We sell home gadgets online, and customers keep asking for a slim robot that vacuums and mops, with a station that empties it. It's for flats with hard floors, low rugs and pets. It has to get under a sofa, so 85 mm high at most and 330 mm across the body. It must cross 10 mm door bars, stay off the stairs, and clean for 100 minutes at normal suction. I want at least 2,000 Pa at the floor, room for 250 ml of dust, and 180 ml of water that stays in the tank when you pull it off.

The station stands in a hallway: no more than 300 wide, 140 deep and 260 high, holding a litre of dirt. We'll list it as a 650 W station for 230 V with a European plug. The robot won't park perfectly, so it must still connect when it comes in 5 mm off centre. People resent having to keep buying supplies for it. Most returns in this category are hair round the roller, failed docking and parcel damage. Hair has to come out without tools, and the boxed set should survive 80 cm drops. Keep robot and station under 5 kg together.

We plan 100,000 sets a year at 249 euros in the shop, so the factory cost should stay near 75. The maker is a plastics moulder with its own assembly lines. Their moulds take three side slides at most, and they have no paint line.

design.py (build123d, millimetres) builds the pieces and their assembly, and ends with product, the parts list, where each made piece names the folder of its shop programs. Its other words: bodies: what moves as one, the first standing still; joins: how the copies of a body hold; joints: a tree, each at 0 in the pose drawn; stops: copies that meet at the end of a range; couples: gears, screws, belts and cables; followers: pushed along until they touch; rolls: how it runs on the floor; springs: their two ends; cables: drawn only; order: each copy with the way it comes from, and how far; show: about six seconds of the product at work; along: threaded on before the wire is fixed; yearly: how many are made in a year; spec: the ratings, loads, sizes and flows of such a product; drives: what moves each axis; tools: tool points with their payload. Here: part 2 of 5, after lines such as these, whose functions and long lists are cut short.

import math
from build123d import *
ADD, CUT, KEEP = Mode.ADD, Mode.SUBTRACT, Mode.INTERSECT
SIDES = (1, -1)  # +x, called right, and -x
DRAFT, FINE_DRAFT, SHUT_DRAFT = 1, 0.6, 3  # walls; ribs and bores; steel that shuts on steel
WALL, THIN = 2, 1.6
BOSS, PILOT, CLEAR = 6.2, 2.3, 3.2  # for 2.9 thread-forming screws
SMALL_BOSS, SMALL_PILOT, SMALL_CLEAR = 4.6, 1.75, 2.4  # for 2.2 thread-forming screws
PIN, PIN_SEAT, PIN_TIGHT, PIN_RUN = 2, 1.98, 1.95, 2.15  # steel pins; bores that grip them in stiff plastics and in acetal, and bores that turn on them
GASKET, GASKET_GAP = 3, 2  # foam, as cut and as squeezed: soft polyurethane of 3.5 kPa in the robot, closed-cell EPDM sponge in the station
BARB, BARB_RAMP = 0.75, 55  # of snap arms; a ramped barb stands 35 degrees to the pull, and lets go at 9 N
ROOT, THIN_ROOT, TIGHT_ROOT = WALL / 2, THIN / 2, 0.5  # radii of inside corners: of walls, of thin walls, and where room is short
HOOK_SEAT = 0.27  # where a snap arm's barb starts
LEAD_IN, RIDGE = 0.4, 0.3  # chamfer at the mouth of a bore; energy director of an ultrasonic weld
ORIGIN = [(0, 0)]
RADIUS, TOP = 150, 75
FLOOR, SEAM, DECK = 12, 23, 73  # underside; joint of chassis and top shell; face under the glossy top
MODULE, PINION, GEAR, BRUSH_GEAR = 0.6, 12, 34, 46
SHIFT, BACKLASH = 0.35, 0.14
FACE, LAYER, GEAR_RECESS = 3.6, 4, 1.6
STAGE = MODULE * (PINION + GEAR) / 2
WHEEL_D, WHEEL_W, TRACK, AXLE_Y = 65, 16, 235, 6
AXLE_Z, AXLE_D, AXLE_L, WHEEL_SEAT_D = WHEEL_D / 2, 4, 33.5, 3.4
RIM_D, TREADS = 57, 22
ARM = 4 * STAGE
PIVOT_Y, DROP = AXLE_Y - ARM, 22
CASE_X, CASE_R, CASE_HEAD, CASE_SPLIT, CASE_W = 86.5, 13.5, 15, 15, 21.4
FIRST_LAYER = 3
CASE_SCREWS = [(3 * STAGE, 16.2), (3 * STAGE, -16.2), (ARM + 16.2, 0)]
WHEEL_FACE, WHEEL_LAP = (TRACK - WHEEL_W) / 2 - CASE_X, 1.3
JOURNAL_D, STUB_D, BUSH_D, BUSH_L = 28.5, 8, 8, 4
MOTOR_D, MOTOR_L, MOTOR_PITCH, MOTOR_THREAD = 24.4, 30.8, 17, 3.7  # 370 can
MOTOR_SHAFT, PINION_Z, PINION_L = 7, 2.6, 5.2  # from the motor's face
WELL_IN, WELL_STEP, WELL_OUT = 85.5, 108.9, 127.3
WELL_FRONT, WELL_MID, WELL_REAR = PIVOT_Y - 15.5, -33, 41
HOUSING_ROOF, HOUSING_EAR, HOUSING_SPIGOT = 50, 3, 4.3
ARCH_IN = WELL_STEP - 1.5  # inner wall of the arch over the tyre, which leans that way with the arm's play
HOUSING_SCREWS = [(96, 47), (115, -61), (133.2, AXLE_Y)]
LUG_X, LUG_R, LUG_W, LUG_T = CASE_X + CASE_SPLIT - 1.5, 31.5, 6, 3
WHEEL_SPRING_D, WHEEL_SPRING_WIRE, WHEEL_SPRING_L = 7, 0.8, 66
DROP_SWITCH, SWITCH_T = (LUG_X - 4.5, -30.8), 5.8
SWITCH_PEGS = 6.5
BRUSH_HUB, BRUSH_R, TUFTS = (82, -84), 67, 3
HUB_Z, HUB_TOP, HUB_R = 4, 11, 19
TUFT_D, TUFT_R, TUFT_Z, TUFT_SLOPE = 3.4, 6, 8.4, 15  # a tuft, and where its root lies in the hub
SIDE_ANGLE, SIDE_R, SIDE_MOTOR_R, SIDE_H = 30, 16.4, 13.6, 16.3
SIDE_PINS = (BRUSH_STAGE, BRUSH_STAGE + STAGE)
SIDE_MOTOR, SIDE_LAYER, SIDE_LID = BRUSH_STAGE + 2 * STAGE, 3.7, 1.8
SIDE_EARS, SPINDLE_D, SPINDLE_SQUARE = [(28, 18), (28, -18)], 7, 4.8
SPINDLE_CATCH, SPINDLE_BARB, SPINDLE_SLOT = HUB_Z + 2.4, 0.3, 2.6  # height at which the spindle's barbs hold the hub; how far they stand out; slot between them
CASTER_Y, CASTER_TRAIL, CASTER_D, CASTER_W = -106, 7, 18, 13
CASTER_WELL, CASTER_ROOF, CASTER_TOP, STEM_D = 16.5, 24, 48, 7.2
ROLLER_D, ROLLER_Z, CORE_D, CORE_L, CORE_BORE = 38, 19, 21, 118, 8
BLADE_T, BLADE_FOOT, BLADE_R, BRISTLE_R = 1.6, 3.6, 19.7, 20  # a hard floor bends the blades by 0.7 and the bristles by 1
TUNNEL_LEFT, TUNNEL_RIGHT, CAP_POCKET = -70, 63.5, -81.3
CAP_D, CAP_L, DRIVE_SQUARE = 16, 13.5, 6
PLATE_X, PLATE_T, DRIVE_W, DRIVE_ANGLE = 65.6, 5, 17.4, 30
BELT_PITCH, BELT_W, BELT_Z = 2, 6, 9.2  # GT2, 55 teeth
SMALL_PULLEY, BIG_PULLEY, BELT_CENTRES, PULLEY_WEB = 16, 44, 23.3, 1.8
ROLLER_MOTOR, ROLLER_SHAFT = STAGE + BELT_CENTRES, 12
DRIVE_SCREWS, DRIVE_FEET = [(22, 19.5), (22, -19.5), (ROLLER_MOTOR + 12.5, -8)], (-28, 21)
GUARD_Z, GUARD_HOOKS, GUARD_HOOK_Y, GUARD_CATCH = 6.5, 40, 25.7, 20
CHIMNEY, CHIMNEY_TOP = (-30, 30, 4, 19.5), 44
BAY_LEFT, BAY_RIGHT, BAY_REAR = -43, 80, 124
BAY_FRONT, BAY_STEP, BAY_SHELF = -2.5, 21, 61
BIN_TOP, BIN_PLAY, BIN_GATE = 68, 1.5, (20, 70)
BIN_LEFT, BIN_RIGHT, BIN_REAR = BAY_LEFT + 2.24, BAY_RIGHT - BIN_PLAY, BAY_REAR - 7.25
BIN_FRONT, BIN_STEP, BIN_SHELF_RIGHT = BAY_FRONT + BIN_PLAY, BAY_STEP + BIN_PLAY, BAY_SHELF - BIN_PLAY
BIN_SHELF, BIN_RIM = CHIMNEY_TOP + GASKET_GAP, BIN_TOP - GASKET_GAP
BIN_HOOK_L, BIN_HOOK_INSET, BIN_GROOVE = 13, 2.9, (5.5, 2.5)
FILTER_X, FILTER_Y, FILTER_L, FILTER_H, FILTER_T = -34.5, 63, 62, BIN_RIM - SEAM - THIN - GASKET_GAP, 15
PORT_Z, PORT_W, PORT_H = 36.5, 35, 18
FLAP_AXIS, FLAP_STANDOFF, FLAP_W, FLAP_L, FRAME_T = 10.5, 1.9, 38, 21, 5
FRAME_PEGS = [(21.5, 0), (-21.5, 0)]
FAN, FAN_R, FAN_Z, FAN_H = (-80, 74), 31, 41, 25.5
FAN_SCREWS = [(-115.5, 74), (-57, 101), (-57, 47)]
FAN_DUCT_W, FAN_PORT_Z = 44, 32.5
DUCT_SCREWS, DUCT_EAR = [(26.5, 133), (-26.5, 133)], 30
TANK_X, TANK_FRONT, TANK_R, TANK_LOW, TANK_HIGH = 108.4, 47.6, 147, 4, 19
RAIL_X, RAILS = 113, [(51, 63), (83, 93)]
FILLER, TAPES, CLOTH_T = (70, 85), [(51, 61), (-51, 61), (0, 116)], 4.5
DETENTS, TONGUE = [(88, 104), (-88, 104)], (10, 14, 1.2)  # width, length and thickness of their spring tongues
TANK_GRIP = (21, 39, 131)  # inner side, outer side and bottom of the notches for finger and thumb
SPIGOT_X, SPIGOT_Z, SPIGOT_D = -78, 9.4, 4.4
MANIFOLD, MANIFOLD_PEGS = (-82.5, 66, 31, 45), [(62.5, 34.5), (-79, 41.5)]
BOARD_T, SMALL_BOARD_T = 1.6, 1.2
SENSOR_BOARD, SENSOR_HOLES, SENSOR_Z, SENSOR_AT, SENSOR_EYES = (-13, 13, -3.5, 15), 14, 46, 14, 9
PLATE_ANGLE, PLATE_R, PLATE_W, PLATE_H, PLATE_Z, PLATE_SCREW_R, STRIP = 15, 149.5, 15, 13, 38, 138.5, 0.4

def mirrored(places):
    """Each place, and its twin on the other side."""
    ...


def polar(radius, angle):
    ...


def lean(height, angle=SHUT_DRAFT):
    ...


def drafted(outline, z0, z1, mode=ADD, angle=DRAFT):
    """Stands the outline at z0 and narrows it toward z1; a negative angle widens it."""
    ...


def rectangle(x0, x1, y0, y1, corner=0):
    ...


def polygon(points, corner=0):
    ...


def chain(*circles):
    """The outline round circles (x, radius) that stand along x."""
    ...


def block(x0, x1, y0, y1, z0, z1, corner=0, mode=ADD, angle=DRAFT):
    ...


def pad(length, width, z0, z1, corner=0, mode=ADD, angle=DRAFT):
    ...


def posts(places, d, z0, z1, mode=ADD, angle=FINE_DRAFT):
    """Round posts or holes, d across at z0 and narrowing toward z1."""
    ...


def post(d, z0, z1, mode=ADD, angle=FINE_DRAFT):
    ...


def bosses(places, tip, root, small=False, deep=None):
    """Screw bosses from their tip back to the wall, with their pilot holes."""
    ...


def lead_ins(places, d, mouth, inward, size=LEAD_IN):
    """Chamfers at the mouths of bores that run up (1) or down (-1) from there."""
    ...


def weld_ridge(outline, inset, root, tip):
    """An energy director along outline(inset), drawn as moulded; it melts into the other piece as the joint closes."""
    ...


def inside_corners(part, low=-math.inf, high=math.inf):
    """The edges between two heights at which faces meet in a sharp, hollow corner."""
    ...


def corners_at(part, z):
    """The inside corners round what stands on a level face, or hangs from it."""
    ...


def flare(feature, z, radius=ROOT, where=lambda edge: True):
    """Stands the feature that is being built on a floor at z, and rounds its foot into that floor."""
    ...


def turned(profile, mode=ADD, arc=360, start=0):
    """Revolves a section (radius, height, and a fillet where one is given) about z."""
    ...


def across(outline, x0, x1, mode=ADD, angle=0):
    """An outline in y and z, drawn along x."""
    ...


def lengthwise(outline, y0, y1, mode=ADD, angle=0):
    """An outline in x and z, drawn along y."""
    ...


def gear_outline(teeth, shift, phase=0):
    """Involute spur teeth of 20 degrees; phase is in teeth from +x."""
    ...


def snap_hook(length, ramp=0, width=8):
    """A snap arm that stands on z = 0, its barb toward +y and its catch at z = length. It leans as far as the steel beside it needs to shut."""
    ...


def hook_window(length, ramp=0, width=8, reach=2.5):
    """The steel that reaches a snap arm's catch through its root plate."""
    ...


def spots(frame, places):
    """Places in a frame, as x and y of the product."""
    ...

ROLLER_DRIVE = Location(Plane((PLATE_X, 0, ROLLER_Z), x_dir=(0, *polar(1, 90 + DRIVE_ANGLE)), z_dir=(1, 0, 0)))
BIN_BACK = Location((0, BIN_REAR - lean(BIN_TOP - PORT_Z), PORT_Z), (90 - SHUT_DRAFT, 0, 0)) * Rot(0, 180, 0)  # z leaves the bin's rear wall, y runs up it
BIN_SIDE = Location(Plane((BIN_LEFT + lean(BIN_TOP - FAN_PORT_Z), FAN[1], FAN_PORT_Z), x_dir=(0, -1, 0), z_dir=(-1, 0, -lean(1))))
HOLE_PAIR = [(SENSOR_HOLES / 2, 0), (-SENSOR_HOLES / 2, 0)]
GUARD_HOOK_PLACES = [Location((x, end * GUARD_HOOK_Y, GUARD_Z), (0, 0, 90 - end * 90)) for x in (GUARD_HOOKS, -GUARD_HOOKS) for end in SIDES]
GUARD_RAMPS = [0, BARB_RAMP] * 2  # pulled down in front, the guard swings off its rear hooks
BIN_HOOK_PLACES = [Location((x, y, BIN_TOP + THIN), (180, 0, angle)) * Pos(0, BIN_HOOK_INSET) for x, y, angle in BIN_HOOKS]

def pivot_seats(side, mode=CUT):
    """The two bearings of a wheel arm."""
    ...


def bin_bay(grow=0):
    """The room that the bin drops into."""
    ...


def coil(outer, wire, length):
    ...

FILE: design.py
def make_sensor_hood():
    """It sits on a proximity board's edge, with a black tunnel over the lamp, one over the eye and a fin between them"""
    edge, face, axis, roof = SENSOR_BOARD[3], SENSOR_BOARD[3] + 1.4, SMALL_BOARD_T + 2, SMALL_BOARD_T + 5.4
    with BuildPart() as hood:
        lengthwise(rectangle(-SENSOR_EYES - 3.3, SENSOR_EYES + 3.3, -1.3, roof, 1), face, edge - 2.5, angle=FINE_DRAFT)
        lengthwise(rectangle(-0.6, 0.6, -1.3, roof), face, edge + 3.8, angle=DRAFT)
        for side in SIDES:
            with Locations((side * SENSOR_EYES, 0, axis)):
                lengthwise(rectangle(-3.2, 3.2, -1.9, 3.3, 0.9), edge - 2.5, edge - 5.5, angle=FINE_DRAFT)
                lengthwise(centred(4.2, 4.4, 0.3), edge - 5.5, edge + 0.4, CUT, FINE_DRAFT)
                with Locations(Plane.XZ):
                    post(5.6, -face, -edge - 3.8)
                    post(3.2, -edge - 0.3, -edge - 3.8, CUT, -FINE_DRAFT)
        lengthwise(rectangle(-15, 15, -0.02, SMALL_BOARD_T + 0.02), edge, edge - 3, CUT, -0.5)
        lengthwise(rectangle(-4.6, 4.6, SMALL_BOARD_T + 1.3, roof + 1), edge, edge - 3, CUT, -DRAFT)
    return hood.part


def folded(points, radius, thickness, width):
    """A strip bent along its middle line, given in x and z; its ends reach half a thickness further."""
    with BuildSketch() as section:
        with BuildLine():
            FilletPolyline(*points, radius=radius + thickness / 2)
            offset(amount=thickness / 2, kind=Kind.INTERSECTION)
        make_face()
    with BuildPart() as strip:
        lengthwise(section.sketch, -width / 2, width / 2)
    return strip.part


def make_charging_plate():
    """Its face lies on x = 0, the underside of its leg on z = 0."""
    leg = PLATE_R - PLATE_SCREW_R
    with BuildPart() as plate:
        add(folded([(-leg - 4, STRIP / 2), (-STRIP / 2, STRIP / 2), (-STRIP / 2, -PLATE_H)], STRIP, STRIP, PLATE_W))
        posts([(-leg, 0)], SMALL_CLEAR, 0, STRIP, CUT, 0)
    return plate.part


# ---------------------------------------------------------------- gears and drive wheels


def toothed_wheel(teeth):
    """A gear on z = 0, thinned between rim and hub."""
    rim = MODULE * teeth / 2 - 2.6
    with BuildPart() as wheel:
        drafted(gear_outline(teeth, -SHIFT, 0.5), 0, FACE, angle=0)
        turned([(4.6, 0), (rim, 0), (rim - 0.2, GEAR_RECESS), (4.8, GEAR_RECESS)], CUT)
    return wheel.part


def make_motor_pinion():
    """The shaft bottoms in its blind bore."""
    with BuildPart() as pinion:
        drafted(gear_outline(PINION, SHIFT), 0, PINION_L, angle=0)
        post(PIN_TIGHT, 0, MOTOR_SHAFT - PINION_Z, CUT, 0)
        lead_ins(ORIGIN, PIN_TIGHT, 0, 1)
    return pinion.part


def make_cluster_gear():
    with BuildPart() as cluster:
        add(toothed_wheel(GEAR))
        drafted(gear_outline(PINION, SHIFT), FACE, 2 * LAYER, angle=0)
        post(PIN_RUN, 0, 2 * LAYER, CUT, 0)
        lead_ins(ORIGIN, PIN_RUN, 0, 1, 0.3)
        lead_ins(ORIGIN, PIN_RUN, 2 * LAYER, -1, 0.3)
    return cluster.part


def make_output_gear():
    with BuildPart() as gear:
        add(toothed_wheel(GEAR))
        post(AXLE_D - 0.08, 0, FACE, CUT, 0)
        lead_ins(ORIGIN, AXLE_D - 0.08, 0, 1, 0.3)
    return gear.part


AXLE_END, AXLE_COLLAR_D = 2.6, 5.6
AXLE_COLLAR, AXLE_SHOULDER = FIRST_LAYER + 3 * LAYER - AXLE_END, WHEEL_FACE + WHEEL_LAP - AXLE_END
AXLE_KNURLS = [(AXLE_COLLAR + 0.3, AXLE_COLLAR + FACE - 0.3), (AXLE_L - 10, AXLE_L - 1)]
AXLE_PROFILE = [(0, 0), (AXLE_D / 2 - 0.3, 0), (AXLE_D / 2, 0.4), (AXLE_D / 2, BUSH_L + 0.3), (AXLE_COLLAR_D / 2, BUSH_L + 0.5), (AXLE_COLLAR_D / 2, AXLE_COLLAR),
                (AXLE_D / 2, AXLE_COLLAR), (AXLE_D / 2, AXLE_SHOULDER), (WHEEL_SEAT_D / 2, AXLE_SHOULDER), (WHEEL_SEAT_D / 2, AXLE_L - 0.6), (WHEEL_SEAT_D / 2 - 0.4, AXLE_L), (0, AXLE_L)]


def make_axle():
    """Its collar keeps the inner bush in its seat, as the output gear does the outer one. Gear and bush pass freely over the wheel's knurl, 3.6 across, and the wheel stops on the shoulder."""
    with BuildPart() as axle:
        turned(AXLE_PROFILE)
    return axle.part


GEAR_PINS = [(k * STAGE, 0) for k in (1, 2, 3)]
PIN_FOOT, SIDE_PIN_FOOT, BELT_PIN_FOOT = 0.4, 1, 0.7  # every gear pin stands between two blind holes


def case_outline(inset=0):
    return chain((0, CASE_HEAD - inset), (ARM, CASE_R - inset))


def make_gearcase_right():
    """The swing arm: the motor stands on the origin, the axle at x = ARM, and +y is up."""
    with BuildPart() as case:
        drafted(case_outline(), CASE_SPLIT, 0, angle=FINE_DRAFT)
        posts(CASE_SCREWS, SMALL_BOSS + 1.4, CASE_SPLIT, CASE_SPLIT - 7)
        block(-LUG_W / 2, LUG_W / 2, CASE_R - 1, LUG_R + 3.5, CASE_SPLIT, CASE_SPLIT - LUG_T, 1)
        drafted(case_outline(THIN), CASE_SPLIT, WALL, CUT, FINE_DRAFT)
        posts([(LUG_W / 2 - 2.6, LUG_R)], 2.2, CASE_SPLIT, CASE_SPLIT - LUG_T, CUT, -DRAFT)  # eye for the spring's hook
        posts(CASE_SCREWS, SMALL_PILOT, CASE_SPLIT, CASE_SPLIT - 6, CUT, 0.5)
        # The ring round the motor is the inner journal
        post(JOURNAL_D, 0, -4.5, angle=0.5)
        post(JOURNAL_D + 1.1, 0, -0.7)
        posts(GEAR_PINS, 4.9, 0, -0.5)
        post(MOTOR_D + 0.5, -4.5, 0, CUT)
        fillet(corners_at(case.part, 0).filter_by(lambda edge: (edge @ 0.5).length < JOURNAL_D / 2), THIN_ROOT)
        post(6.5, 0, WALL, CUT)
        posts([(0, side * MOTOR_PITCH / 2) for side in SIDES], 2.8, 0, WALL, CUT)
        for k, place in enumerate(GEAR_PINS):
            posts([place], 4.9, FIRST_LAYER + k * LAYER - 0.1, WALL, angle=-FINE_DRAFT)
            lead_ins([place], PIN_SEAT, FIRST_LAYER + k * LAYER - 0.1, -1, 0.3)
        posts(GEAR_PINS, PIN_SEAT, PIN_FOOT, CASE_SPLIT, CUT, 0)
        posts([(ARM, 0)], BUSH_D + 3.2, WALL, AXLE_END + BUSH_L)
        fillet(corners_at(case.part, WALL), THIN_ROOT)
        posts([(ARM, 0)], BUSH_D - 0.08, AXLE_END + BUSH_L, AXLE_END - 0.1, CUT, 0)
        lead_ins([(ARM, 0)], BUSH_D - 0.08, AXLE_END + BUSH_L, -1)
    return case.part


def make_gearcase_left():
    return mirror(make_gearcase_right(), Plane.XZ)


OUTER_BUSH = FIRST_LAYER + 4 * LAYER - 0.2


def make_gearcase_cover():
    inner = CASE_W - 1.8
    with BuildPart() as cover:
        drafted(case_outline(), CASE_SPLIT, CASE_W)
        posts(CASE_SCREWS, SMALL_BOSS + 1.4, CASE_SPLIT, CASE_SPLIT + THIN)
        drafted(case_outline(THIN), CASE_SPLIT, inner, CUT)
        posts(CASE_SCREWS, SMALL_CLEAR, CASE_SPLIT, CASE_SPLIT + THIN, CUT, -DRAFT)
        with BuildPart():  # the lip that pilots it in the case
            drafted(case_outline(1), CASE_SPLIT, inner)
            drafted(case_outline(THIN + 0.1), CASE_SPLIT, CASE_SPLIT - 2.5, angle=8)
            drafted(case_outline(THIN + 1.3), CASE_SPLIT - 2.5, inner, CUT, FINE_DRAFT)
            block(-20, 2 * STAGE - 2, -20, 20, inner, CASE_SPLIT - 2.5, mode=KEEP)
        fillet(corners_at(cover.part, inner).filter_by(lambda edge: edge.length > 2 * WALL), THIN_ROOT)
        # The stub is the outer journal
        post(STUB_D + 4, CASE_W, CASE_W + 0.7)
        post(STUB_D, CASE_W, CASE_W + 3.8, angle=0.5)
        post(STUB_D - 3.2, inner, CASE_W + 2.2, CUT)
        for k, place in enumerate(GEAR_PINS):
            posts([place], 4.9, FIRST_LAYER + (k + 2) * LAYER + 0.2, inner, angle=-FINE_DRAFT)
            lead_ins([place], PIN + 0.08, FIRST_LAYER + (k + 2) * LAYER + 0.2, 1)
        posts(GEAR_PINS, PIN + 0.08, 0, CASE_W - 0.8, CUT, 0)
        posts([(ARM, 0)], BUSH_D + 3.2, OUTER_BUSH + 0.1, OUTER_BUSH + BUSH_L + 1)
        posts([(ARM, 0)], BUSH_D - 0.08, OUTER_BUSH, OUTER_BUSH + BUSH_L, CUT, 0)
        lead_ins([(ARM, 0)], BUSH_D - 0.08, OUTER_BUSH + 0.1, 1)
        posts([(ARM, 0)], AXLE_D + 0.6, OUTER_BUSH + BUSH_L, OUTER_BUSH + BUSH_L + 1, CUT)
    return cover.part


def wheel_rim():
    middle, r = WHEEL_W / 2, RIM_D / 2
    with BuildPart() as rim:
        turned([(0, 0), (r - 0.15, 0), (r, middle - 1.5), (r + 1, middle - 1.5), (r + 1.05, middle), (r + 1, middle + 1.5), (r, middle + 1.5), (r - 0.15, WHEEL_W), (0, WHEEL_W)])
    return rim.part


def make_wheel():
    middle, r = WHEEL_W / 2, RIM_D / 2 - 1.8
    with BuildPart() as wheel:
        add(wheel_rim())
        turned([(8, 0), (r, 0), (r - 0.15, middle - 1), (8.1, middle - 1)], CUT)
        post(12.4, 0, WHEEL_LAP, CUT)  # laps over the bearing boss, against hair
        turned([(4.3, WHEEL_W), (4.5, 3.3), (6.2, 3.3), (6.3, middle + 1), (r - 0.15, middle + 1), (r, WHEEL_W)], CUT)
        with PolarLocations(0, 6):
            block(4, r + 0.5, -0.75, 0.75, middle + 1, WHEEL_W - 1)
            block(4, 7, -0.8, 0.8, 3.3, middle + 1, angle=0.5)
        with PolarLocations(18.8, 3, 30):  # a driver reaches the gearcase's screws through these
            post(11, middle + 1, middle - 1, CUT)
        post(WHEEL_SEAT_D - 0.08, 0, WHEEL_W, CUT, 0)
        lead_ins(ORIGIN, WHEEL_SEAT_D - 0.08, WHEEL_LAP, 1, 0.2)
    return wheel.part


def make_tyre():
    middle, r = WHEEL_W / 2, WHEEL_D / 2
    with BuildPart() as tyre:
        turned([(RIM_D / 2 - 1, 0), (r - 0.15, 0, 1), (r, middle), (r - 0.15, WHEEL_W, 1), (RIM_D / 2 - 1, WHEEL_W)])
        add(wheel_rim(), mode=CUT)
        for z0, start in ((0, 0), (WHEEL_W, 180 / TREADS)):
            with PolarLocations(r, TREADS, start + 90 / TREADS):
                pad(3.4, 3.6, z0, middle, mode=CUT)
    return tyre.part


SPRING_FRONT = PIVOT_Y + LUG_W / 2 + 0.4
SPRING_REAR, SPRING_Z = SPRING_FRONT + WHEEL_SPRING_L, AXLE_Z + LUG_R


def make_wheel_spring():
    return coil(WHEEL_SPRING_D, WHEEL_SPRING_WIRE, WHEEL_SPRING_L)


def housing_body(grow):
    """The wheel housing's outside (grown by a wall) or its inside."""
    roof, middle = HOUSING_ROOF - WALL + grow, (WELL_MID + WELL_REAR) / 2
    with BuildPart() as body:
        block(ARCH_IN - grow, WELL_OUT + grow, -50, 50, AXLE_Z, TOP, angle=FINE_DRAFT)
        block(WELL_STEP - 3, WELL_STEP + 3, -50, 50, AXLE_Z, roof)
        with Locations(Plane.YZ):
            posts([(middle, AXLE_Z - 2.5)], WELL_REAR - WELL_MID + 2 * grow, 100, 140, KEEP, 0)
        block(WELL_IN - grow, WELL_STEP + grow, WELL_FRONT - grow, WELL_REAR + grow, AXLE_Z, roof, angle=FINE_DRAFT)
        block(WELL_IN - grow + 1, WELL_STEP + 3, PIVOT_Y + 3 * STAGE - 4.5 - grow, PIVOT_Y + 3 * STAGE + 4.5 + grow, AXLE_Z + 6, roof + 4.5)
    return body.part


def make_wheel_housing_right():
    swing = math.radians(DROP)
    stop = PIVOT_Y + LUG_W / 2 / math.cos(swing) + (HOUSING_ROOF - AXLE_Z) * math.tan(swing) + 0.05
    with BuildPart() as housing:
        add(housing_body(WALL))
        posts(HOUSING_SCREWS, BOSS + 2.4, AXLE_Z, AXLE_Z + HOUSING_EAR)
        add(housing_body(0), mode=CUT)
        for high in (HOUSING_ROOF + 5, TOP):  # the roof's corners, then the arch's
            fillet(inside_corners(housing.part).filter_by(lambda edge: edge.length > 20 and HOUSING_ROOF - WALL - 0.1 < (edge @ 0.5).Z < high), ROOT)
        posts(HOUSING_SCREWS, CLEAR, AXLE_Z, AXLE_Z + HOUSING_EAR, CUT, -DRAFT)
        for place, slot in zip(HOUSING_SCREWS, (0.6, 0.1)):  # a short slot and a round seat on the chassis's spigots
            with Locations(place):
                pad(HOUSING_SPIGOT + 0.1, HOUSING_SPIGOT + slot, AXLE_Z, AXLE_Z + 1.3, 2.1, CUT, 10)
        pivot_seats(1)
        # The rib that the arm stands against, and the slot whose end stops its drop
        block(CASE_X + 3, CASE_X + CASE_SPLIT, AXLE_Y, AXLE_Y + 2, HOUSING_ROOF - 1, AXLE_Z + CASE_R + 0.01)
        block(LUG_X - LUG_T / 2 - 0.6, LUG_X + LUG_T / 2 + 0.6, PIVOT_Y - LUG_W / 2 - 0.8, stop, HOUSING_ROOF, HOUSING_ROOF - WALL, mode=CUT, angle=-DRAFT)
        # The spring's anchor and the drop switch's pegs
        block(LUG_X - 1.5, LUG_X + 1.5, SPRING_REAR + 0.2, SPRING_REAR + 3.2, HOUSING_ROOF - 1, SPRING_Z + 3.5, 0.8, angle=FINE_DRAFT)
        block(LUG_X - 1.1, LUG_X + 1.1, SPRING_REAR + 2, SPRING_REAR + 12, HOUSING_ROOF - 1, SPRING_Z - 2, angle=FINE_DRAFT)
        posts([(DROP_SWITCH[0] + side * SWITCH_PEGS / 2, DROP_SWITCH[1]) for side in SIDES], 1.9, HOUSING_ROOF, HOUSING_ROOF + 5, angle=0)
    return housing.part


def make_wheel_housing_left():
    return mirror(make_wheel_housing_right(), Plane.YZ)


# ---------------------------------------------------------------- side brushes and caster


def side_outline(inset=0):
    return chain((0, SIDE_R - inset), (SIDE_MOTOR, SIDE_MOTOR_R - inset))


def make_side_gearcase():
    """The brush's spindle stands on the origin, the motor at x = SIDE_MOTOR"""
    pins = [(x, 0) for x in SIDE_PINS]
    with BuildPart() as case:
        drafted(side_outline(), SIDE_H, 0, angle=FINE_DRAFT)
        fillet(case.edges().group_by(Axis.Z)[0], THIN_ROOT + THIN)
        posts(SIDE_EARS, BOSS + 1.8, SIDE_H, SIDE_H - WALL)
        drafted(side_outline(1.5), SIDE_H, THIN, CUT, FINE_DRAFT)
        fillet(corners_at(case.part, THIN), THIN_ROOT)
        posts(SIDE_EARS, CLEAR, SIDE_H, SIDE_H - WALL, CUT, -DRAFT)
        post(SPINDLE_D + 4, 0, -WALL)
        post(SPINDLE_D + 4, THIN, SIDE_LAYER - 0.1)
        post(SPINDLE_D + 0.25, SIDE_LAYER, -WALL, CUT, 0)
        lead_ins(ORIGIN, SPINDLE_D + 0.25, SIDE_LAYER - 0.1, -1)
        for k, place in enumerate(pins):
            posts([place], 4.9, SIDE_LAYER + k * LAYER - 0.5, THIN, angle=-FINE_DRAFT)
            lead_ins([place], PIN_SEAT, SIDE_LAYER + k * LAYER - 0.5, -1, 0.3)
        posts(pins, PIN_SEAT, SIDE_PIN_FOOT, SIDE_H, CUT, 0)
    return case.part


def make_side_gearcase_lid():
    pins, top = [(x, 0) for x in SIDE_PINS], SIDE_H + SIDE_LID
    with BuildPart() as lid:
        drafted(side_outline(), SIDE_H, top)
        posts(SIDE_EARS, BOSS + 1.8, SIDE_H, top, angle=DRAFT)
        posts(SIDE_EARS, CLEAR, SIDE_H, top, CUT, -DRAFT)
        drafted(side_outline(1.6), SIDE_H, SIDE_H - 2.5, angle=8)  # the lip that pilots it in the case
        drafted(side_outline(2.8), SIDE_H - 2.5, SIDE_H, CUT, FINE_DRAFT)
        block(SIDE_MOTOR - 3.5, SIDE_MOTOR + 3.5, -SIDE_R, SIDE_R, SIDE_H - 2.5, SIDE_H, mode=CUT)  # room for the motor's screws
        for k, place in enumerate(pins):
            tip = SIDE_LAYER + FACE + (k + 1) * LAYER + 0.2
            posts([place], 4.9, tip, SIDE_H, angle=-FINE_DRAFT)
            posts([place], PIN_RUN, tip, top - 0.8, CUT, 0.5)
            lead_ins([place], PIN_RUN, tip, 1)
        post(7.4, SIDE_LAYER + FACE + 0.3, SIDE_H, angle=-FINE_DRAFT)
        post(4.25, SIDE_LAYER + FACE + 0.3, SIDE_H, CUT)
        lead_ins(ORIGIN, 4.25, SIDE_LAYER + FACE + 0.3, 1)
        posts([(SIDE_MOTOR, 0)], 6.5, SIDE_H, top, CUT, -DRAFT)
        posts([(SIDE_MOTOR, side * MOTOR_PITCH / 2) for side in SIDES], 2.8, SIDE_H, top, CUT, -DRAFT)
        bosses([(SENSOR_AT + x, 0) for x, _ in HOLE_PAIR], SENSOR_Z - FLOOR - WALL, top, small=True)
    return lid.part


def make_brush_gear():
    """Last gear and spindle of a side brush; the gear stands on z = 0. The slotted end snaps into the hub, which 16 N pull off; two slides form its barbs"""
    below, half = FLOOR + WALL + SIDE_LAYER, SPINDLE_SQUARE / 2
    catch, tip, seat, barb = SPINDLE_CATCH - below, HUB_Z + 0.3 - below, half - 0.05, half + SPINDLE_BARB
    ramp = catch - lean(barb - seat, BARB_RAMP)
    with BuildPart() as gear:
        add(toothed_wheel(BRUSH_GEAR))
        post(3.95, FACE, FACE + 4, angle=0)
        post(SPINDLE_D, 0, HUB_TOP - below, angle=0)
        pad(SPINDLE_SQUARE, SPINDLE_SQUARE, HUB_TOP - below, catch, 0.5, angle=0.5)
        with BuildPart():  # the barbs, slim enough to pass the gearcase's bore
            lengthwise(polygon([(-2, tip), (2, tip), (barb, tip + 1.2), (barb, ramp), (seat, catch), (-seat, catch), (-barb, ramp), (-barb, tip + 1.2)]), 0.1 - half, half - 0.1)
            post(SPINDLE_D - 0.6, tip - 1, catch + 1, KEEP, 0)
        block(-SPINDLE_SLOT / 2, SPINDLE_SLOT / 2, -SPINDLE_D, SPINDLE_D, HUB_Z - below, HUB_TOP + 2 - below, mode=CUT, angle=FINE_DRAFT)
        post(SMALL_PILOT, HUB_TOP - below, 2, CUT, 0.5)  # cores the spindle
    return gear.part


TUFT_ROOT = Location((TUFT_R, 0, TUFT_Z), (0, 90 + TUFT_SLOPE, 0))  # z runs along the tuft


def make_brush_hub():
    with BuildPart() as hub:
        post(22, HUB_TOP, HUB_Z, angle=8)
        with PolarLocations(0, TUFTS):
            block(5, HUB_R, -3.2, 3.2, HUB_TOP, HUB_Z, 1.5, angle=SHUT_DRAFT)
        pad(SPINDLE_SQUARE + 0.1, SPINDLE_SQUARE + 0.1, HUB_TOP, SPINDLE_CATCH, 0.4, CUT, 0.5)
        post(SPINDLE_D, HUB_Z, SPINDLE_CATCH, CUT)  # room for the spindle's barbs
        with BuildSketch(mode=Mode.PRIVATE) as channel:
            Circle(TUFT_D / 2 + 0.04)
            Polygon((0, TUFT_D / 2 + 0.04), (0, -TUFT_D / 2 - 0.04), (8, -TUFT_D / 2 - 0.3), (8, TUFT_D / 2 + 0.3), align=None)
        with PolarLocations(0, TUFTS), Locations(TUFT_ROOT):
            drafted(channel.sketch, -0.1, 17, CUT, 0)
        with PolarLocations(0, TUFTS, 60):
            block(5, 8.4, -3.4, 3.4, HUB_TOP, HUB_Z + 2, 1, CUT)
    return hub.part


def make_tuft():
    """A slightly curved bundle of nylon bristles along +x. Free, its tip would hang 9 under the floor, which bends it up until its outer part lies flat."""
    tip_d, held = 2.2, (HUB_R - TUFT_R) / math.cos(math.radians(TUFT_SLOPE))
    mouth = TUFT_ROOT * Pos(0, 0, held)
    with BuildPart() as tuft:
        with Locations(TUFT_ROOT):
            post(TUFT_D, 0, held, angle=0)
        with BuildSketch(Plane(mouth)):
            Circle(TUFT_D / 2)
        for share, aside, d in ((0.3, 0.8, 3.2), (0.6, 0.6, 2.8), (1, -1.5, tip_d)):
            sag = (mouth.position.Z - TUFT_D / 2) * (1 - share) ** 3
            with BuildSketch(Plane((HUB_R + share * (BRUSH_R - HUB_R), aside, sag + d / 2), x_dir=(0, 0, -1), z_dir=(1, 0, 0))):
                Circle(d / 2)
        loft()
    return tuft.part


FORK_TOP, FORK_GAP = CASTER_ROOF - 0.1, CASTER_W + 0.6
CASTER_AXLE = Location((0, CASTER_TRAIL, CASTER_D / 2), (0, 90, 0))


def fork_pin_holes(reach=FORK_GAP / 2 + 4):
    with BuildPart() as holes:
        with Locations(CASTER_AXLE):
            for side in SIDES:
                post(PIN_TIGHT, side * (FORK_GAP / 2 - 1), side * reach, angle=0)
    return holes.part


def make_caster_fork():
    """Its stem, under a film of silicone grease, is borne over as long a length as it stands above the floor, so that it swivels freely"""
    roof, web = CASTER_D + 2, CASTER_TOP - 14
    with BuildPart() as fork:
        post(27, roof, roof + WALL)
        post(11, roof, FORK_TOP)
        post(STEM_D, FORK_TOP, CASTER_TOP + 0.3, angle=0.5)
        for side in SIDES:
            with BuildPart(mode=Mode.PRIVATE) as cheek:  # its leading edge is a skid that lifts the roller onto a step
                across(polygon([(-14, roof + 3), (-14, 13.8), (CASTER_TRAIL - 3.5, 3), (CASTER_TRAIL + 3, 4.5), (CASTER_TRAIL + 4.3, roof + 3)], 1.5), side * 3, side * 12)
                block(side * FORK_GAP / 2, side * (FORK_GAP / 2 + 2.8), -12.3, 12, roof, 0, mode=KEEP)
            add(cheek.part)
        post(PILOT, CASTER_TOP + 0.3, web + WALL, CUT, 0.5)
        post(3, roof, web, CUT)
        add(fork_pin_holes(), mode=CUT)
    return fork.part


def make_caster_roller():
    r, half = CASTER_D / 2, CASTER_W / 2
    with BuildPart() as roller:
        turned([(PIN_RUN / 2, -half), (2.8, -half), (2.9, -1), (r - 2.9, -1), (r - 2.8, -half + 0.3), (r - 1.3, -half + 0.3), (r - 0.3, -half / 2, 6), (r, 0),
                (r - 0.3, half / 2, 6), (r - 1.3, half - 0.3), (r - 2.8, half - 0.3), (r - 2.9, 1), (2.9, 1), (2.8, half), (PIN_RUN / 2, half)])
    return roller.part


# ---------------------------------------------------------------- roller

BLADE_SEAT = CORE_D / 2 - 4


def blade_section(grow=0, r=BLADE_R):
    stem, foot = BLADE_T / 2 + grow, BLADE_FOOT / 2 + grow
    half = [(BLADE_SEAT - grow, foot), (BLADE_SEAT + 2 + grow, foot), (BLADE_SEAT + 2 + grow, stem), (CORE_D / 2 + 1, stem), (r, stem - 0.3)]
    return polygon([*half, *[(x, -y) for x, y in half[::-1]]])


def core_section():
    with BuildSketch() as section:
        Circle(CORE_D / 2)
        Rectangle(CORE_BORE, CORE_BORE, mode=CUT)
        with PolarLocations(0, 4):
            add(blade_section(0.1), mode=CUT)
        with PolarLocations(CORE_D / 2, 4, 45):
            Circle(3, mode=CUT)
    return section.sketch


def make_roller_core():
    with BuildPart() as core:
        extrude(core_section(), CORE_L / 2, both=True)
    return core.part


def make_roller_blade():
    with BuildPart() as blade:
        extrude(blade_section(), CORE_L / 2, both=True)
    return blade.part


def make_bristle_strip():
    tufts = 19
    with BuildPart() as strip:
        extrude(blade_section(r=BRISTLE_R), CORE_L / 2, both=True)
        with Locations(*[(0, 0, (k - tufts / 2 + 1) * CORE_L / tufts) for k in range(tufts - 1)]):
            block(CORE_D / 2, ROLLER_D, -2, 2, -0.8, 0.8, mode=CUT, angle=0)
    return strip.part


def roller_end(by_hand=False):
    """The disc that keeps hair off the bearings, and the square that is pressed into the core; socket and end cap shut both ends in. A square that comes out by hand grips only with its tip."""
    with BuildPart() as end:
        post(26, 0, 2)
        post(11, 2, 3)
        if by_hand:
            pad(CORE_BORE - 0.1, CORE_BORE - 0.1, 0, -8.5, angle=-FINE_DRAFT)
            pad(CORE_BORE + 0.07, CORE_BORE + 0.07, -8.5, -10, angle=8)
        else:
            pad(CORE_BORE + 0.06, CORE_BORE + 0.06, 0, -3, angle=0)
            pad(CORE_BORE - 0.1, CORE_BORE - 0.1, -3, -10, angle=1.5)
        pad(CORE_BORE - 3.6, CORE_BORE - 3.6, -10, 0.8, mode=CUT)
    return end.part


def make_roller_drive_end():
    with BuildPart() as end:
        add(roller_end())
        pad(DRIVE_SQUARE, DRIVE_SQUARE, 3, PLATE_X + 4.8 - CORE_L / 2, 0.6, angle=0.5)
        post(2.6, PLATE_X + 4.8 - CORE_L / 2, 3, CUT)
    return end.part


def make_roller_idle_end():
    """Some 7 N pull it off, so that blades and bristle strips slide out from under wound hair."""
    with BuildPart() as end:
        add(roller_end(by_hand=True))
        for length, width in ((12, 1.6), (1.6, 12)):  # these slots part the square into four springy prongs
            pad(length, width, -10, -1.5, mode=CUT)
        post(5.4, 3, 4.5)
        post(4.03, 4.5, 8.5, angle=0)
    return end.part


def make_end_cap():
    with BuildPart() as cap:
        post(CAP_D, 0, CAP_L, angle=0.5)
        post(8.96, 0, 5, CUT, 0)
        lead_ins(ORIGIN, 8.96, 0, 1)
        post(7.4, 5, 6, CUT)
        post(CAP_D - 4.5, CAP_L, 7.5, CUT)
    return cap.part


def pitch_radius(teeth):
    return teeth * BELT_PITCH / (2 * math.pi)


def pulley_outline(teeth):
    """Grooves for a round-tooth belt of 2 mm pitch (GT2)."""
    r = pitch_radius(teeth) - 0.254
    with BuildSketch() as outline:
        Circle(r)
        with PolarLocations(r - 0.15, teeth):
            Circle(0.62, mode=CUT)
    return outline.sketch


def make_motor_pulley():
    with BuildPart() as pulley:
        drafted(pulley_outline(SMALL_PULLEY), 0, BELT_W + 0.3, angle=0)
        post(13, 0, -0.9)
        post(6, -0.9, -5.5)
        post(2.25, -5.5, ROLLER_SHAFT - BELT_Z, CUT, 0)  # the shaft bottoms in it
        lead_ins(ORIGIN, 2.25, -5.5, 1)
        post(4.6, BELT_W + 0.3, ROLLER_SHAFT - BELT_Z + 1.2, CUT)
    return pulley.part


def make_belt_wheel():
    """The large pulley, with the pinion that drives the roller."""
    with BuildPart() as wheel:
        drafted(pulley_outline(BIG_PULLEY), 0, BELT_W + 0.3, angle=0)
        turned([(2.9, BELT_W + 0.3), (3, PULLEY_WEB, THIN_ROOT), (11.2, PULLEY_WEB, THIN_ROOT), (11.3, BELT_W + 0.3)], CUT)
        drafted(gear_outline(PINION, SHIFT), 0, PLATE_T - BELT_Z - 0.1, angle=0)
        post(PIN_RUN, -10, 10, CUT, 0)
        lead_ins(ORIGIN, PIN_RUN, PLATE_T - BELT_Z - 0.1, 1, 0.3)
    return wheel.part


def make_drive_belt():
    with BuildSketch() as section:
        for grow, mode in ((0.4, ADD), (-0.25, CUT)):
            add(chain((0, pitch_radius(BIG_PULLEY) + grow), (BELT_CENTRES, pitch_radius(SMALL_PULLEY) + grow)), mode=mode)
    with BuildPart() as belt:
        extrude(section.sketch, BELT_W)
    return belt.part


BEARING_SEAT, ROLLER_GEAR_Z, ROLLER_GEAR_GATE = 0.9, PLATE_T + 0.3, (*polar(7.4, 135), FACE - 0.8)


def make_roller_gear():
    with BuildPart() as gear:
        drafted(gear_outline(GEAR, -SHIFT, 0.5), 0, FACE, angle=0)
        shoulder = BEARING_SEAT + 4 - ROLLER_GEAR_Z
        post(13.4, 0, shoulder)
        post(12.03, shoulder, shoulder - 4, angle=0)
        pad(DRIVE_SQUARE + 0.1, DRIVE_SQUARE + 0.1, shoulder - 4, FACE, 0.4, CUT, 0.5)
        posts([ROLLER_GEAR_GATE[:2]], 2.6, FACE, ROLLER_GEAR_GATE[2], CUT, 20)  # sinks the mark of the gate 0.8 under the face that the belt wheel passes
    return gear.part


def drive_outline(inset=0):
    return chain((0, 12.8 - inset), (STAGE, 17 - inset), (ROLLER_MOTOR, 12.6 - inset))


def drive_feet_holes(low=FLOOR):
    """Pilot holes for the screws that come up through the floor, in the plate's own frame."""
    with BuildPart() as holes:
        with Locations(ROLLER_DRIVE.inverse()):
            posts([(PLATE_X + 4, y) for y in DRIVE_FEET], PILOT - 0.15, FLOOR + 11, low, angle=-0.5)
    return holes.part


def make_roller_drive_plate():
    """The roller's axis is the origin, and the motor stands at x = ROLLER_MOTOR."""
    floor = FLOOR + WALL
    with BuildPart() as plate:
        drafted(drive_outline(), PLATE_T, 0)
        posts(DRIVE_SCREWS, 8.4, PLATE_T, 0, angle=DRAFT)
        with Locations(ROLLER_DRIVE.inverse()):
            across(rectangle(DRIVE_FEET[0] - 3.4, DRIVE_FEET[1] + 3.4, floor, floor + 12.5, 1), PLATE_X + PLATE_T, PLATE_X, angle=DRAFT)
            for y in DRIVE_FEET:
                across(rectangle(y - 3.3, y + 3.3, floor, floor + 9.9, 1), PLATE_X + PLATE_T, PLATE_X + 7, angle=DRAFT)
        drafted(drive_outline(1.5), PLATE_T, WALL, CUT)
        post(23.6, WALL, PLATE_T - 0.5)
        post(17.96, PLATE_T, BEARING_SEAT, CUT, 0)
        lead_ins(ORIGIN, 17.96, PLATE_T - 0.5, -1, 0.3)
        post(16.4, BEARING_SEAT, 0, CUT)
        posts([(STAGE, 0)], 5, WALL, PLATE_T - 0.3)
        posts([(STAGE, 0)], PIN_SEAT, BELT_PIN_FOOT, PLATE_T, CUT, 0)
        lead_ins([(STAGE, 0)], PIN_SEAT, PLATE_T - 0.3, -1, 0.3)
        posts([(ROLLER_MOTOR, 0)], 10.1, WALL, 0, CUT)
        posts([(ROLLER_MOTOR, side * 8) for side in SIDES], 2.8, WALL, 0, CUT)
        posts(DRIVE_SCREWS, SMALL_PILOT, PLATE_T, 0, CUT, 0.5)
        add(drive_feet_holes(), mode=CUT)
    return plate.part

def make_roller_drive_cover():
    with BuildPart() as cover:
        drafted(drive_outline(), PLATE_T, DRIVE_W)
        fillet(cover.edges().group_by(Axis.Z)[-1], THIN_ROOT + 1.5)
        posts(DRIVE_SCREWS, 8.4, PLATE_T, PLATE_T + THIN, angle=DRAFT)
        drafted(drive_outline(1.5), PLATE_T, DRIVE_W - 1.5, CUT)
        fillet(corners_at(cover.part, DRIVE_W - 1.5), THIN_ROOT)
        posts(DRIVE_SCREWS, SMALL_CLEAR, PLATE_T, PLATE_T + THIN, CUT, -DRAFT)
        posts([(STAGE, 0)], 5, DRIVE_W - 1.5, BELT_Z + BELT_W + 0.3)
        posts([(STAGE, 0)], PIN + 0.08, DRIVE_W - 0.6, PLATE_T, CUT, 0)
        lead_ins([(STAGE, 0)], PIN + 0.08, BELT_Z + BELT_W + 0.3, 1, 0.3)
        posts([(-5.5, 0)], 2.4, ROLLER_GEAR_Z + FACE + 0.3, DRIVE_W - 1.5, angle=-FINE_DRAFT)  # keeps the roller's gear in its bearing
    return cover.part


def make_roller_guard():
    top, mouth, half = GUARD_Z + 1.8, 17.6, 30
    left, right = CAP_POCKET - 1.7, TUNNEL_RIGHT + 1.5
    with BuildPart() as guard:
        block(left, right, -half, half, FLOOR, GUARD_Z, 3, angle=10)
        block(left + 1.8, right - 1.8, -half + 1.8, half - 1.8, FLOOR, top, 1.5, CUT, 10)
        block(-CORE_L / 2 - 4, CORE_L / 2 + 3.4, -mouth, mouth, GUARD_Z, top, 2, CUT, -DRAFT)
        # A rib carries the end cap, and a tongue behind it keeps the roller in its socket
        block(-CORE_L / 2 - 3.5 - CAP_L, -CORE_L / 2 - 6, -1, 1, top, ROLLER_Z - CAP_D / 2 - 0.05)
        block(-CORE_L / 2 - 5.9 - CAP_L, -CORE_L / 2 - 3.6 - CAP_L, -6.5, 6.5, top, ROLLER_Z - 3)
        for place, ramp in zip(GUARD_HOOK_PLACES, GUARD_RAMPS):
            add(place * snap_hook(GUARD_CATCH - GUARD_Z, ramp))
            add(place * hook_window(GUARD_CATCH - GUARD_Z, ramp), mode=CUT)
        with BuildPart():  # skids that ride up a step
            with Locations(*mirrored([(54, -half)])):
                block(-1, 1, -14, 1.5, FLOOR, GUARD_Z)
            across(polygon([(-half - 15, FLOOR - 0.6), (1 - half, GUARD_Z), (2 - half, GUARD_Z), (2 - half, FLOOR), (-half - 15, FLOOR)]), left, right, KEEP)
    return guard.part


SCRAPER_Y = 18.5


def scraper_section():
    return polygon([(SCRAPER_Y, GUARD_Z), (SCRAPER_Y + 5, GUARD_Z), (SCRAPER_Y + 5, GUARD_Z - 1.2), (SCRAPER_Y + 2, GUARD_Z - 1.2), (SCRAPER_Y + 4.5, 0.4), (SCRAPER_Y + 3.3, 0.4), (SCRAPER_Y, GUARD_Z - 1.2)])


def make_scraper():
    with BuildPart() as scraper:
        across(scraper_section(), -CORE_L / 2, CORE_L / 2)
    return scraper.part


# ---------------------------------------------------------------- bin and air ways


def bin_body(inset):
    """The lid's hooks hang in grooves outside, so that nothing pierces the sealed room."""
    half, deep = BIN_GROOVE
    with BuildPart() as body:
        block(BIN_LEFT + inset, BIN_RIGHT - inset, BIN_STEP + inset, BIN_REAR - inset, BIN_TOP, SEAM + inset, 9.5 - inset, angle=SHUT_DRAFT)
        fillet(body.edges().group_by(Axis.Z)[0], THIN_ROOT + THIN - inset)
        block(BIN_LEFT + inset, BIN_SHELF_RIGHT - inset, BIN_FRONT + inset, BAY_STEP + 30, BIN_TOP, BIN_SHELF + inset, 5.5 - inset, angle=SHUT_DRAFT)
        with Locations(*BIN_HOOK_PLACES):
            block(-half - inset, half + inset, -10, deep + inset, 0, 50, 1.2 + inset, CUT, -FINE_DRAFT)
        block(-100, 100, -20, 140, BIN_RIM, TOP, mode=CUT, angle=0)
    return body.part


def bin_fan_port(reach=3):
    with BuildPart() as port:
        with Locations(BIN_SIDE.position):
            across(rectangle(-17, 17, -4.5, 4.5, 1), 3, -reach, angle=-DRAFT)
    return port.part


def bin_outlet(reach=3):
    with BuildPart() as outlet:
        with Locations(BIN_BACK.position):
            lengthwise(rectangle(-PORT_W / 2, PORT_W / 2, -PORT_H / 2, PORT_H / 2 - 2, 1), -3, reach, angle=-DRAFT)
            with Locations(Plane.XZ):
                posts(FRAME_PEGS, 2.2, 0.8, -reach, angle=-DRAFT)
    return outlet.part


def make_bin():
    floor = SEAM + THIN
    x0, x1, y0, y1 = CHIMNEY
    with BuildPart() as filter_slots:
        for side in SIDES:
            y = FILTER_Y + side * (FILTER_L / 2 + GASKET_GAP + 0.8)
            block(BIN_LEFT, FILTER_X + FILTER_T + 2.6, y - 1, y + 1, floor - 0.5, BIN_RIM, angle=FINE_DRAFT)
            block(FILTER_X + FILTER_T + 0.2, FILTER_X + FILTER_T + 2.2, y, y - side * 5.6, floor - 0.5, BIN_RIM, angle=FINE_DRAFT)
            block(BIN_LEFT, FILTER_X - 0.2, y - side * 3.4, y - side * 5.4, floor - 0.5, BIN_RIM, angle=FINE_DRAFT)
        fillet(inside_corners(filter_slots.part).filter_by_position(Axis.X, FILTER_X, FILTER_X + FILTER_T + 1), TIGHT_ROOT)
        flare(filter_slots, floor, TIGHT_ROOT)
        add(bin_body(0.5), mode=KEEP)
    with BuildPart() as ribs:  # they bear on the bay's walls, opposite the gaskets
        for y in (45, 103):
            block(BIN_RIGHT - 6, BIN_RIGHT + 3, y - 1, y + 1, BIN_RIM, SEAM, angle=FINE_DRAFT)
        for x in (-24, 24):
            block(x - 0.8, x + 0.8, BIN_FRONT - 3, BIN_FRONT + 4, BIN_RIM, BIN_SHELF, angle=FINE_DRAFT)
        add(bin_body(-1.1), mode=KEEP)
        add(bin_body(0.8), mode=CUT)
    with BuildPart() as box:
        add(bin_body(0))
        add(bin_body(THIN), mode=CUT)
        fillet(inside_corners(box.part).filter_by(lambda edge: not BIN_STEP < (edge @ 0.5).Y < BIN_STEP + 10 or (edge @ 0.5).X > 0), TIGHT_ROOT)
        add([filter_slots.part, ribs.part])
        with BuildPart() as collar:  # keeps the dirt in
            block(x0 - 1.4, x1 + 1.4, y0 - 1.4, y1 + 1.4, BIN_SHELF + 1, BIN_SHELF + 9, 2.5)
            flare(collar, BIN_SHELF + THIN, TIGHT_ROOT)
        block(x0, x1, y0, y1, BIN_SHELF, BIN_SHELF + 9, 1.5, CUT)
        with Locations(*BIN_HOOK_PLACES), Locations((2.4, 0), (-2.4, 0)):  # the hooks catch under these
            block(-0.7, 0.7, HOOK_SEAT, BIN_GROOVE[1] + 0.8, THIN + GASKET_GAP, BIN_HOOK_L, angle=FINE_DRAFT)
        add([bin_fan_port(), bin_outlet()], mode=CUT)
    return box.part


def bin_outline(rear=BIN_REAR):
    with BuildSketch() as outline:
        add([rectangle(BIN_LEFT, BIN_RIGHT, BIN_STEP, rear, 9.5), rectangle(BIN_LEFT, BIN_SHELF_RIGHT, BIN_FRONT, BAY_STEP + 30, 5.5)])
    return outline.sketch


def make_bin_lid():
    top = BIN_TOP + THIN
    grips = [(18, 50), (18, 78)]
    with BuildPart() as lid:
        for x1, y0, y1, corner in ((BIN_RIGHT, BIN_STEP, BIN_REAR + 1.8, 9.5), (BIN_SHELF_RIGHT, BIN_FRONT, BAY_STEP + 30, 5.5)):
            block(BIN_LEFT, x1, y0, y1, top, BIN_TOP, corner)
        block(-12, 48, BIN_REAR + 0.2, BIN_REAR + 1.6, BIN_TOP, BIN_RIM - 2.5, angle=2)  # the lip by which a finger pulls it off
        with Locations(*grips):
            pad(40, 19, BIN_TOP + 0.5, BIN_TOP - 10, 7, angle=SHUT_DRAFT)
            pad(37, 16, top, BIN_TOP - 8.5, 5.5, CUT, SHUT_DRAFT)
        fillet(lid.edges().group_by(Axis.Z)[0], THIN_ROOT + THIN)
        fillet(inside_corners(lid.part, high=BIN_TOP).filter_by_position(Axis.Y, 0, BIN_REAR + 1), THIN_ROOT)
        with Locations(*BIN_HOOK_PLACES):
            add(snap_hook(BIN_HOOK_L, BARB_RAMP))
            add(hook_window(BIN_HOOK_L, BARB_RAMP), mode=CUT)
    return lid.part


def make_bin_lid_gasket():
    """It lies on the rim and on the filter's top, and so parts the dirty side from the clean one."""
    half, deep = BIN_GROOVE
    left, right, step, front, rear = FILTER_X + 4.5, BIN_RIGHT - 9.5, BIN_STEP + 6, BIN_FRONT + 9.5, BIN_REAR - 6
    opening = polygon([(left, front), (BIN_SHELF_RIGHT - 6, front), (BIN_SHELF_RIGHT - 6, step), (right, step), (right, rear), (left, rear)], 3)
    notches = [polygon(spots(place, [(-half, -10), (-half, deep), (half, deep), (half, -10)])) for place in BIN_HOOK_PLACES]
    return sheet(bin_outline(), GASKET, opening, *notches)


def make_filter_frame():
    """Its grid, on z = 0, faces the dirt."""
    with BuildPart() as frame:
        pad(FILTER_L, FILTER_H, FILTER_T, 0, 1, angle=FINE_DRAFT)
        pad(FILTER_L - 2.8, FILTER_H - 2.8, FILTER_T, 1.4, 0.5, CUT, FINE_DRAFT)
        with GridLocations(13.8, 17.5, 4, 2):
            pad(12, 15.5, 1.4, 0, 1, CUT)
    return frame.part


def make_filter_seal():
    """Foam tape round the frame's sides and bottom, which the bin's slots and floor squeeze by a third; the lid's gasket seals the top."""
    x, y = FILTER_L / 2, FILTER_H / 2
    with BuildPart() as seal:
        block(-x - GASKET, x + GASKET, -y - 5, y + GASKET, FILTER_T - 0.5, FILTER_T - 10.5, 2, angle=FINE_DRAFT)
        block(-x, x, -y - 9, y, FILTER_T, 0, 1, CUT, FINE_DRAFT)
        block(-x - 5, x + 5, -y - 9, -y, 0, FILTER_T, mode=CUT, angle=0)
    return seal.part


def sheet(outline, thickness, *holes):
    with BuildPart() as cut:
        extrude(outline, thickness)
        for hole in holes:
            extrude(hole, thickness, mode=CUT)
    return cut.part


def centred(length, width, corner=1):
    return rectangle(-length / 2, length / 2, -width / 2, width / 2, corner)


FILTER_PACK = (FILTER_L - 3.2, FILTER_H - 3.2)


def make_filter_mesh():
    return sheet(centred(*FILTER_PACK), 0.5)


def make_filter_foam():
    return sheet(centred(*FILTER_PACK), 3)


def pleated(length, width, depth, pleats):
    """A pleated filter in its frame, standing on z = 0."""
    pitch = (length - 2) / pleats
    wave = [(1 - length / 2 + k * pitch / 2, 0.3 + (k % 2) * (depth - 1.6)) for k in range(2 * pleats + 1)]
    with BuildPart() as pack:
        add(sheet(centred(length, width, 0.5), depth, centred(length - 2.4, width - 2.4)))
        lengthwise(polygon([*wave, *[(x, z + 1) for x, z in wave[::-1]]]), 1 - width / 2, width / 2 - 1)
    return pack.part


def make_pleated_filter():
    """Its felt edge fills the frame; in the bin, the ribs of the slots keep it in."""
    return pleated(FILTER_L - 3, FILTER_H - 3, 10, 12)


def make_inlet_gasket():
    x0, x1, y0, y1 = CHIMNEY
    return sheet(rectangle(x0 - 3.5, x1 + 3.5, y0 - 3.2, y1 + 3.2, 3), GASKET, rectangle(x0, x1, y0, y1, 1.5))


def make_fan_port_gasket():
    return sheet(centred(FAN_DUCT_W + 1, 17, 2), GASKET, centred(37, 9.4))


def make_dust_port_gasket():
    return sheet(rectangle(-23, 23, -13, 15, 2), GASKET, rectangle(-19.8, 19.8, -9.8, 11.8, 1))


FLAP_STUB = 21.8


def frame_outline(inset=0):
    return rectangle(inset - 24.5, 24.5 - inset, inset - 13.2, 18.6 - inset, 2 - inset)


def make_flap_frame():
    """Its back, on z = 0, is welded to the bin and shuts the flap's stubs in."""
    with BuildPart() as frame:
        drafted(frame_outline(), 0, FRAME_T)
        block(-FLAP_W / 2 - 0.6, FLAP_W / 2 + 0.6, FLAP_AXIS - FLAP_L - 0.6, FLAP_AXIS + 2.4, 0, FRAME_T, 0.8, CUT)
        block(-FLAP_STUB - 0.3, FLAP_STUB + 0.3, FLAP_AXIS - 1.15, FLAP_AXIS + 1.15, 0, FLAP_STANDOFF + 1.1, mode=CUT)
        block(SPRING_LEG - 1, SPRING_LEG + 1, FLAP_AXIS, FLAP_AXIS + 6.6, 0, 2.6, mode=CUT)
        weld_ridge(frame_outline, 0.8, 0, -RIDGE)
        posts(FRAME_PEGS, 2, 0, -0.7, angle=5)
    return frame.part


FLAP_WIRE, FLAP_COIL_R, FLAP_TURNS, FLAP_RISE, FLAP_LEG = 0.3, 1.4, 5, 2.3, 6
FLAP_LEGS = [(29.6, 0, 1), (-3.3, FLAP_RISE, -1)]  # where each leg leaves the coil, and which way round
SPRING_LEG = FLAP_W / 2 - 0.8


def make_dust_flap():
    """The hinge is the x axis; one stub is longer, to carry the spring."""
    with BuildPart() as flap:
        block(-FLAP_W / 2, FLAP_W / 2, -FLAP_L, 0, -0.9, 0.9, 0.8, angle=0)
        block(FLAP_W / 2 - 4, FLAP_W, -2.2, 1, -1, 1, mode=CUT, angle=0)
        with Locations(Plane.YZ):
            post(2, -FLAP_STUB, FLAP_STUB, angle=0)
    return flap.part


def make_flap_seal():
    return sheet(rectangle(-FLAP_W / 2, FLAP_W / 2, -FLAP_L, -2.5, 1), 1)


def make_flap_spring():
    """A torsion spring about z: the lower leg bears on the bin's wall, the upper one on the flap."""
    with BuildPart() as spring:
        post(2 * FLAP_COIL_R + FLAP_WIRE, -FLAP_WIRE / 2, FLAP_RISE + FLAP_WIRE / 2, angle=0)
        post(2 * FLAP_COIL_R - FLAP_WIRE, -1, FLAP_RISE + 1, CUT, 0)
        for angle, z, way in FLAP_LEGS:
            add(Solid.make_cylinder(FLAP_WIRE / 2 - 0.01, FLAP_LEG, Plane((*polar(FLAP_COIL_R, angle), z), z_dir=(*polar(1, angle + way * 90), 0))))
    return spring.part


def make_dust_duct():
    mouth, end = BAY_REAR - 4, RADIUS - 1.5
    with BuildPart() as duct:
        lengthwise(rectangle(-23, 23, SEAM + 0.05, PORT_Z + 15, 2), mouth, end, angle=2)
        for x, y in DUCT_SCREWS:
            side = math.copysign(1, x)
            lengthwise(rectangle(side * 21.5, x + side * 3.6, DUCT_EAR - 0.1, DUCT_EAR + 1.9), mouth, y + 3, angle=0.5)
            lengthwise(rectangle(x - SMALL_CLEAR / 2 - 0.1, x + SMALL_CLEAR / 2 + 0.1, DUCT_EAR - 1, DUCT_EAR + 3), y + 3, y - 1.3, CUT)
        lengthwise(rectangle(-20.8, 20.8, SEAM + 1.9, PORT_Z + 13, 1.6), mouth, end, CUT, 2)
        add(bin_bay(), mode=CUT)
    return duct.part


def fan_duct_bore(x1=BAY_LEFT + 6):
    with BuildPart() as bore:
        across(rectangle(FAN[1] - FAN_DUCT_W / 2 + 2.3, FAN[1] + FAN_DUCT_W / 2 - 2.3, SEAM + 2, FAN_Z - GASKET_GAP - 2, 1), FAN[0] - 22, x1, angle=-0.5)
        fillet(bore.faces().sort_by(Axis.X)[0].edges(), THIN_ROOT)
    return bore.part


def make_fan_duct():
    top = FAN_Z - GASKET_GAP
    with BuildPart() as duct:
        block(FAN[0] - 24, BAY_LEFT + 5, FAN[1] - FAN_DUCT_W / 2, FAN[1] + FAN_DUCT_W / 2, SEAM, top, 2)
        posts(FAN_SCREWS[1:], BOSS + 4.6, SEAM, SEAM + WALL)
        posts(FAN_SCREWS[1:], BOSS + 0.7, SEAM, SEAM + WALL, CUT, -DRAFT)
        add([fan_duct_bore(), bin_bay()], mode=CUT)
        posts([FAN], 34, top, top - 4, CUT)
    return duct.part


def make_fan_gasket():
    with BuildPart() as gasket:
        post(42, 0, GASKET, angle=0)
        post(34, 0, GASKET, CUT, 0)
    return gasket.part


# ---------------------------------------------------------------- water and mop


def tank_outline(inset=0, half=TANK_X, grips=SIDES):
    x0, x1, bottom = TANK_GRIP
    with BuildSketch() as outline:
        Circle(TANK_R - inset)
        add(rectangle(inset - half, half - inset, TANK_FRONT + inset, 160), mode=KEEP)
        for side in grips:
            add(rectangle(side * (x0 - inset), side * (x1 + inset), bottom - inset, 160), mode=CUT)
        fillet([corner for corner in outline.vertices() if abs(corner.Y - bottom + inset) > 0.01], 6 - inset)
        if grips:
            fillet(outline.vertices().filter_by_position(Axis.Y, bottom - inset - 0.01, bottom - inset + 0.01), 2 + inset)
    return outline.sketch


def tank_outlet(y0=TANK_FRONT - 2):
    with BuildPart() as outlet:
        with Locations(Plane.XZ):
            posts([(SPIGOT_X, SPIGOT_Z)], 6.6, -y0, -TANK_FRONT - 2.6, angle=0)
    return outlet.part


def make_tank():
    with BuildPart() as tank:
        drafted(tank_outline(), TANK_HIGH, TANK_LOW, angle=DRAFT)
        drafted(tank_outline(1.8), TANK_HIGH, TANK_LOW + THIN, CUT, DRAFT)
        for x in (-36, 36):  # baffles, which also prop the lid
            block(x - 0.7, x + 0.7, TANK_FRONT + 14, 125, TANK_LOW + THIN, TANK_HIGH, angle=FINE_DRAFT)
        fillet(corners_at(tank.part, TANK_LOW + THIN), THIN_ROOT)
        with BuildPart(mode=CUT):  # a flat seat for the valve's lip
            drafted(tank_outline(1.8), TANK_HIGH, TANK_LOW + THIN)
            block(SPIGOT_X - 5, SPIGOT_X + 5, TANK_FRONT, TANK_FRONT + 5, TANK_HIGH, TANK_LOW, mode=KEEP, angle=SHUT_DRAFT)
        add(tank_outlet(), mode=CUT)
        weld_ridge(tank_outline, 0.9, TANK_HIGH, TANK_HIGH + RIDGE)
    return tank.part


def make_tank_lid():
    """Its edges stand out, and run on the chassis's rails."""
    top = TANK_HIGH + THIN
    with BuildPart() as lid:
        drafted(tank_outline(half=RAIL_X - 0.7, grips=()), TANK_HIGH, top)
        drafted(tank_outline(2), TANK_HIGH, TANK_HIGH - 1.5, angle=SHUT_DRAFT)
        drafted(tank_outline(3.2), TANK_HIGH - 1.5, TANK_HIGH, CUT)
        posts([FILLER], 24, TANK_HIGH, TANK_HIGH - 3.4, angle=SHUT_DRAFT)
        posts([FILLER], 21, top, top - 3.4, CUT, SHUT_DRAFT)
        posts([FILLER], 14, top - 3.4, TANK_HIGH - 3.4, CUT, 0)
        posts(DETENTS, 7, TANK_HIGH, TANK_HIGH - 0.8, angle=20)
        posts(DETENTS, 4.4, top, top - 0.9, CUT, 45)
    return lid.part


def make_tank_cap():
    with BuildPart() as cap:
        turned([(0, 0), (9.6, 0), (9.6, 1.5), (0, 1.5)])
        turned([(5.4, 0), (7.25, 0), (7.25, -1.7), (7.6, -2.3), (6.6, -4.2), (5.5, -4.2)])  # the bead catches under the lid
        pad(12, 1.6, 1.5, 3.1)
        posts([(0, 3.2)], 0.8, 0, 1.5, CUT, -SHUT_DRAFT)  # lets air in as the pump draws
    return cap.part


def make_tank_valve():
    with BuildPart() as valve:
        turned([(2.05, 1), (4.6, 1), (4.6, 0), (3.45, 0), (3.45, -1.9), (3.75, -1.9), (3.35, -3), (2.6, -6.5), (2.05, -6.5)])
    return valve.part


def spigot(grow=0, y1=TANK_FRONT + 7):
    with BuildPart() as nose:
        with Locations(Plane.XZ):
            posts([(SPIGOT_X, SPIGOT_Z)], SPIGOT_D + 2 * grow, -MANIFOLD[3] + (3 if grow < 0 else 0.5), -y1, angle=-0.5 if grow < 0 else 0.5)
    return nose.part


def manifold_outline(inset=0):
    x0, x1, y0, y1 = MANIFOLD
    return rectangle(x0 + inset, x1 - inset, y0 + inset, y1 - inset, 2 - inset)
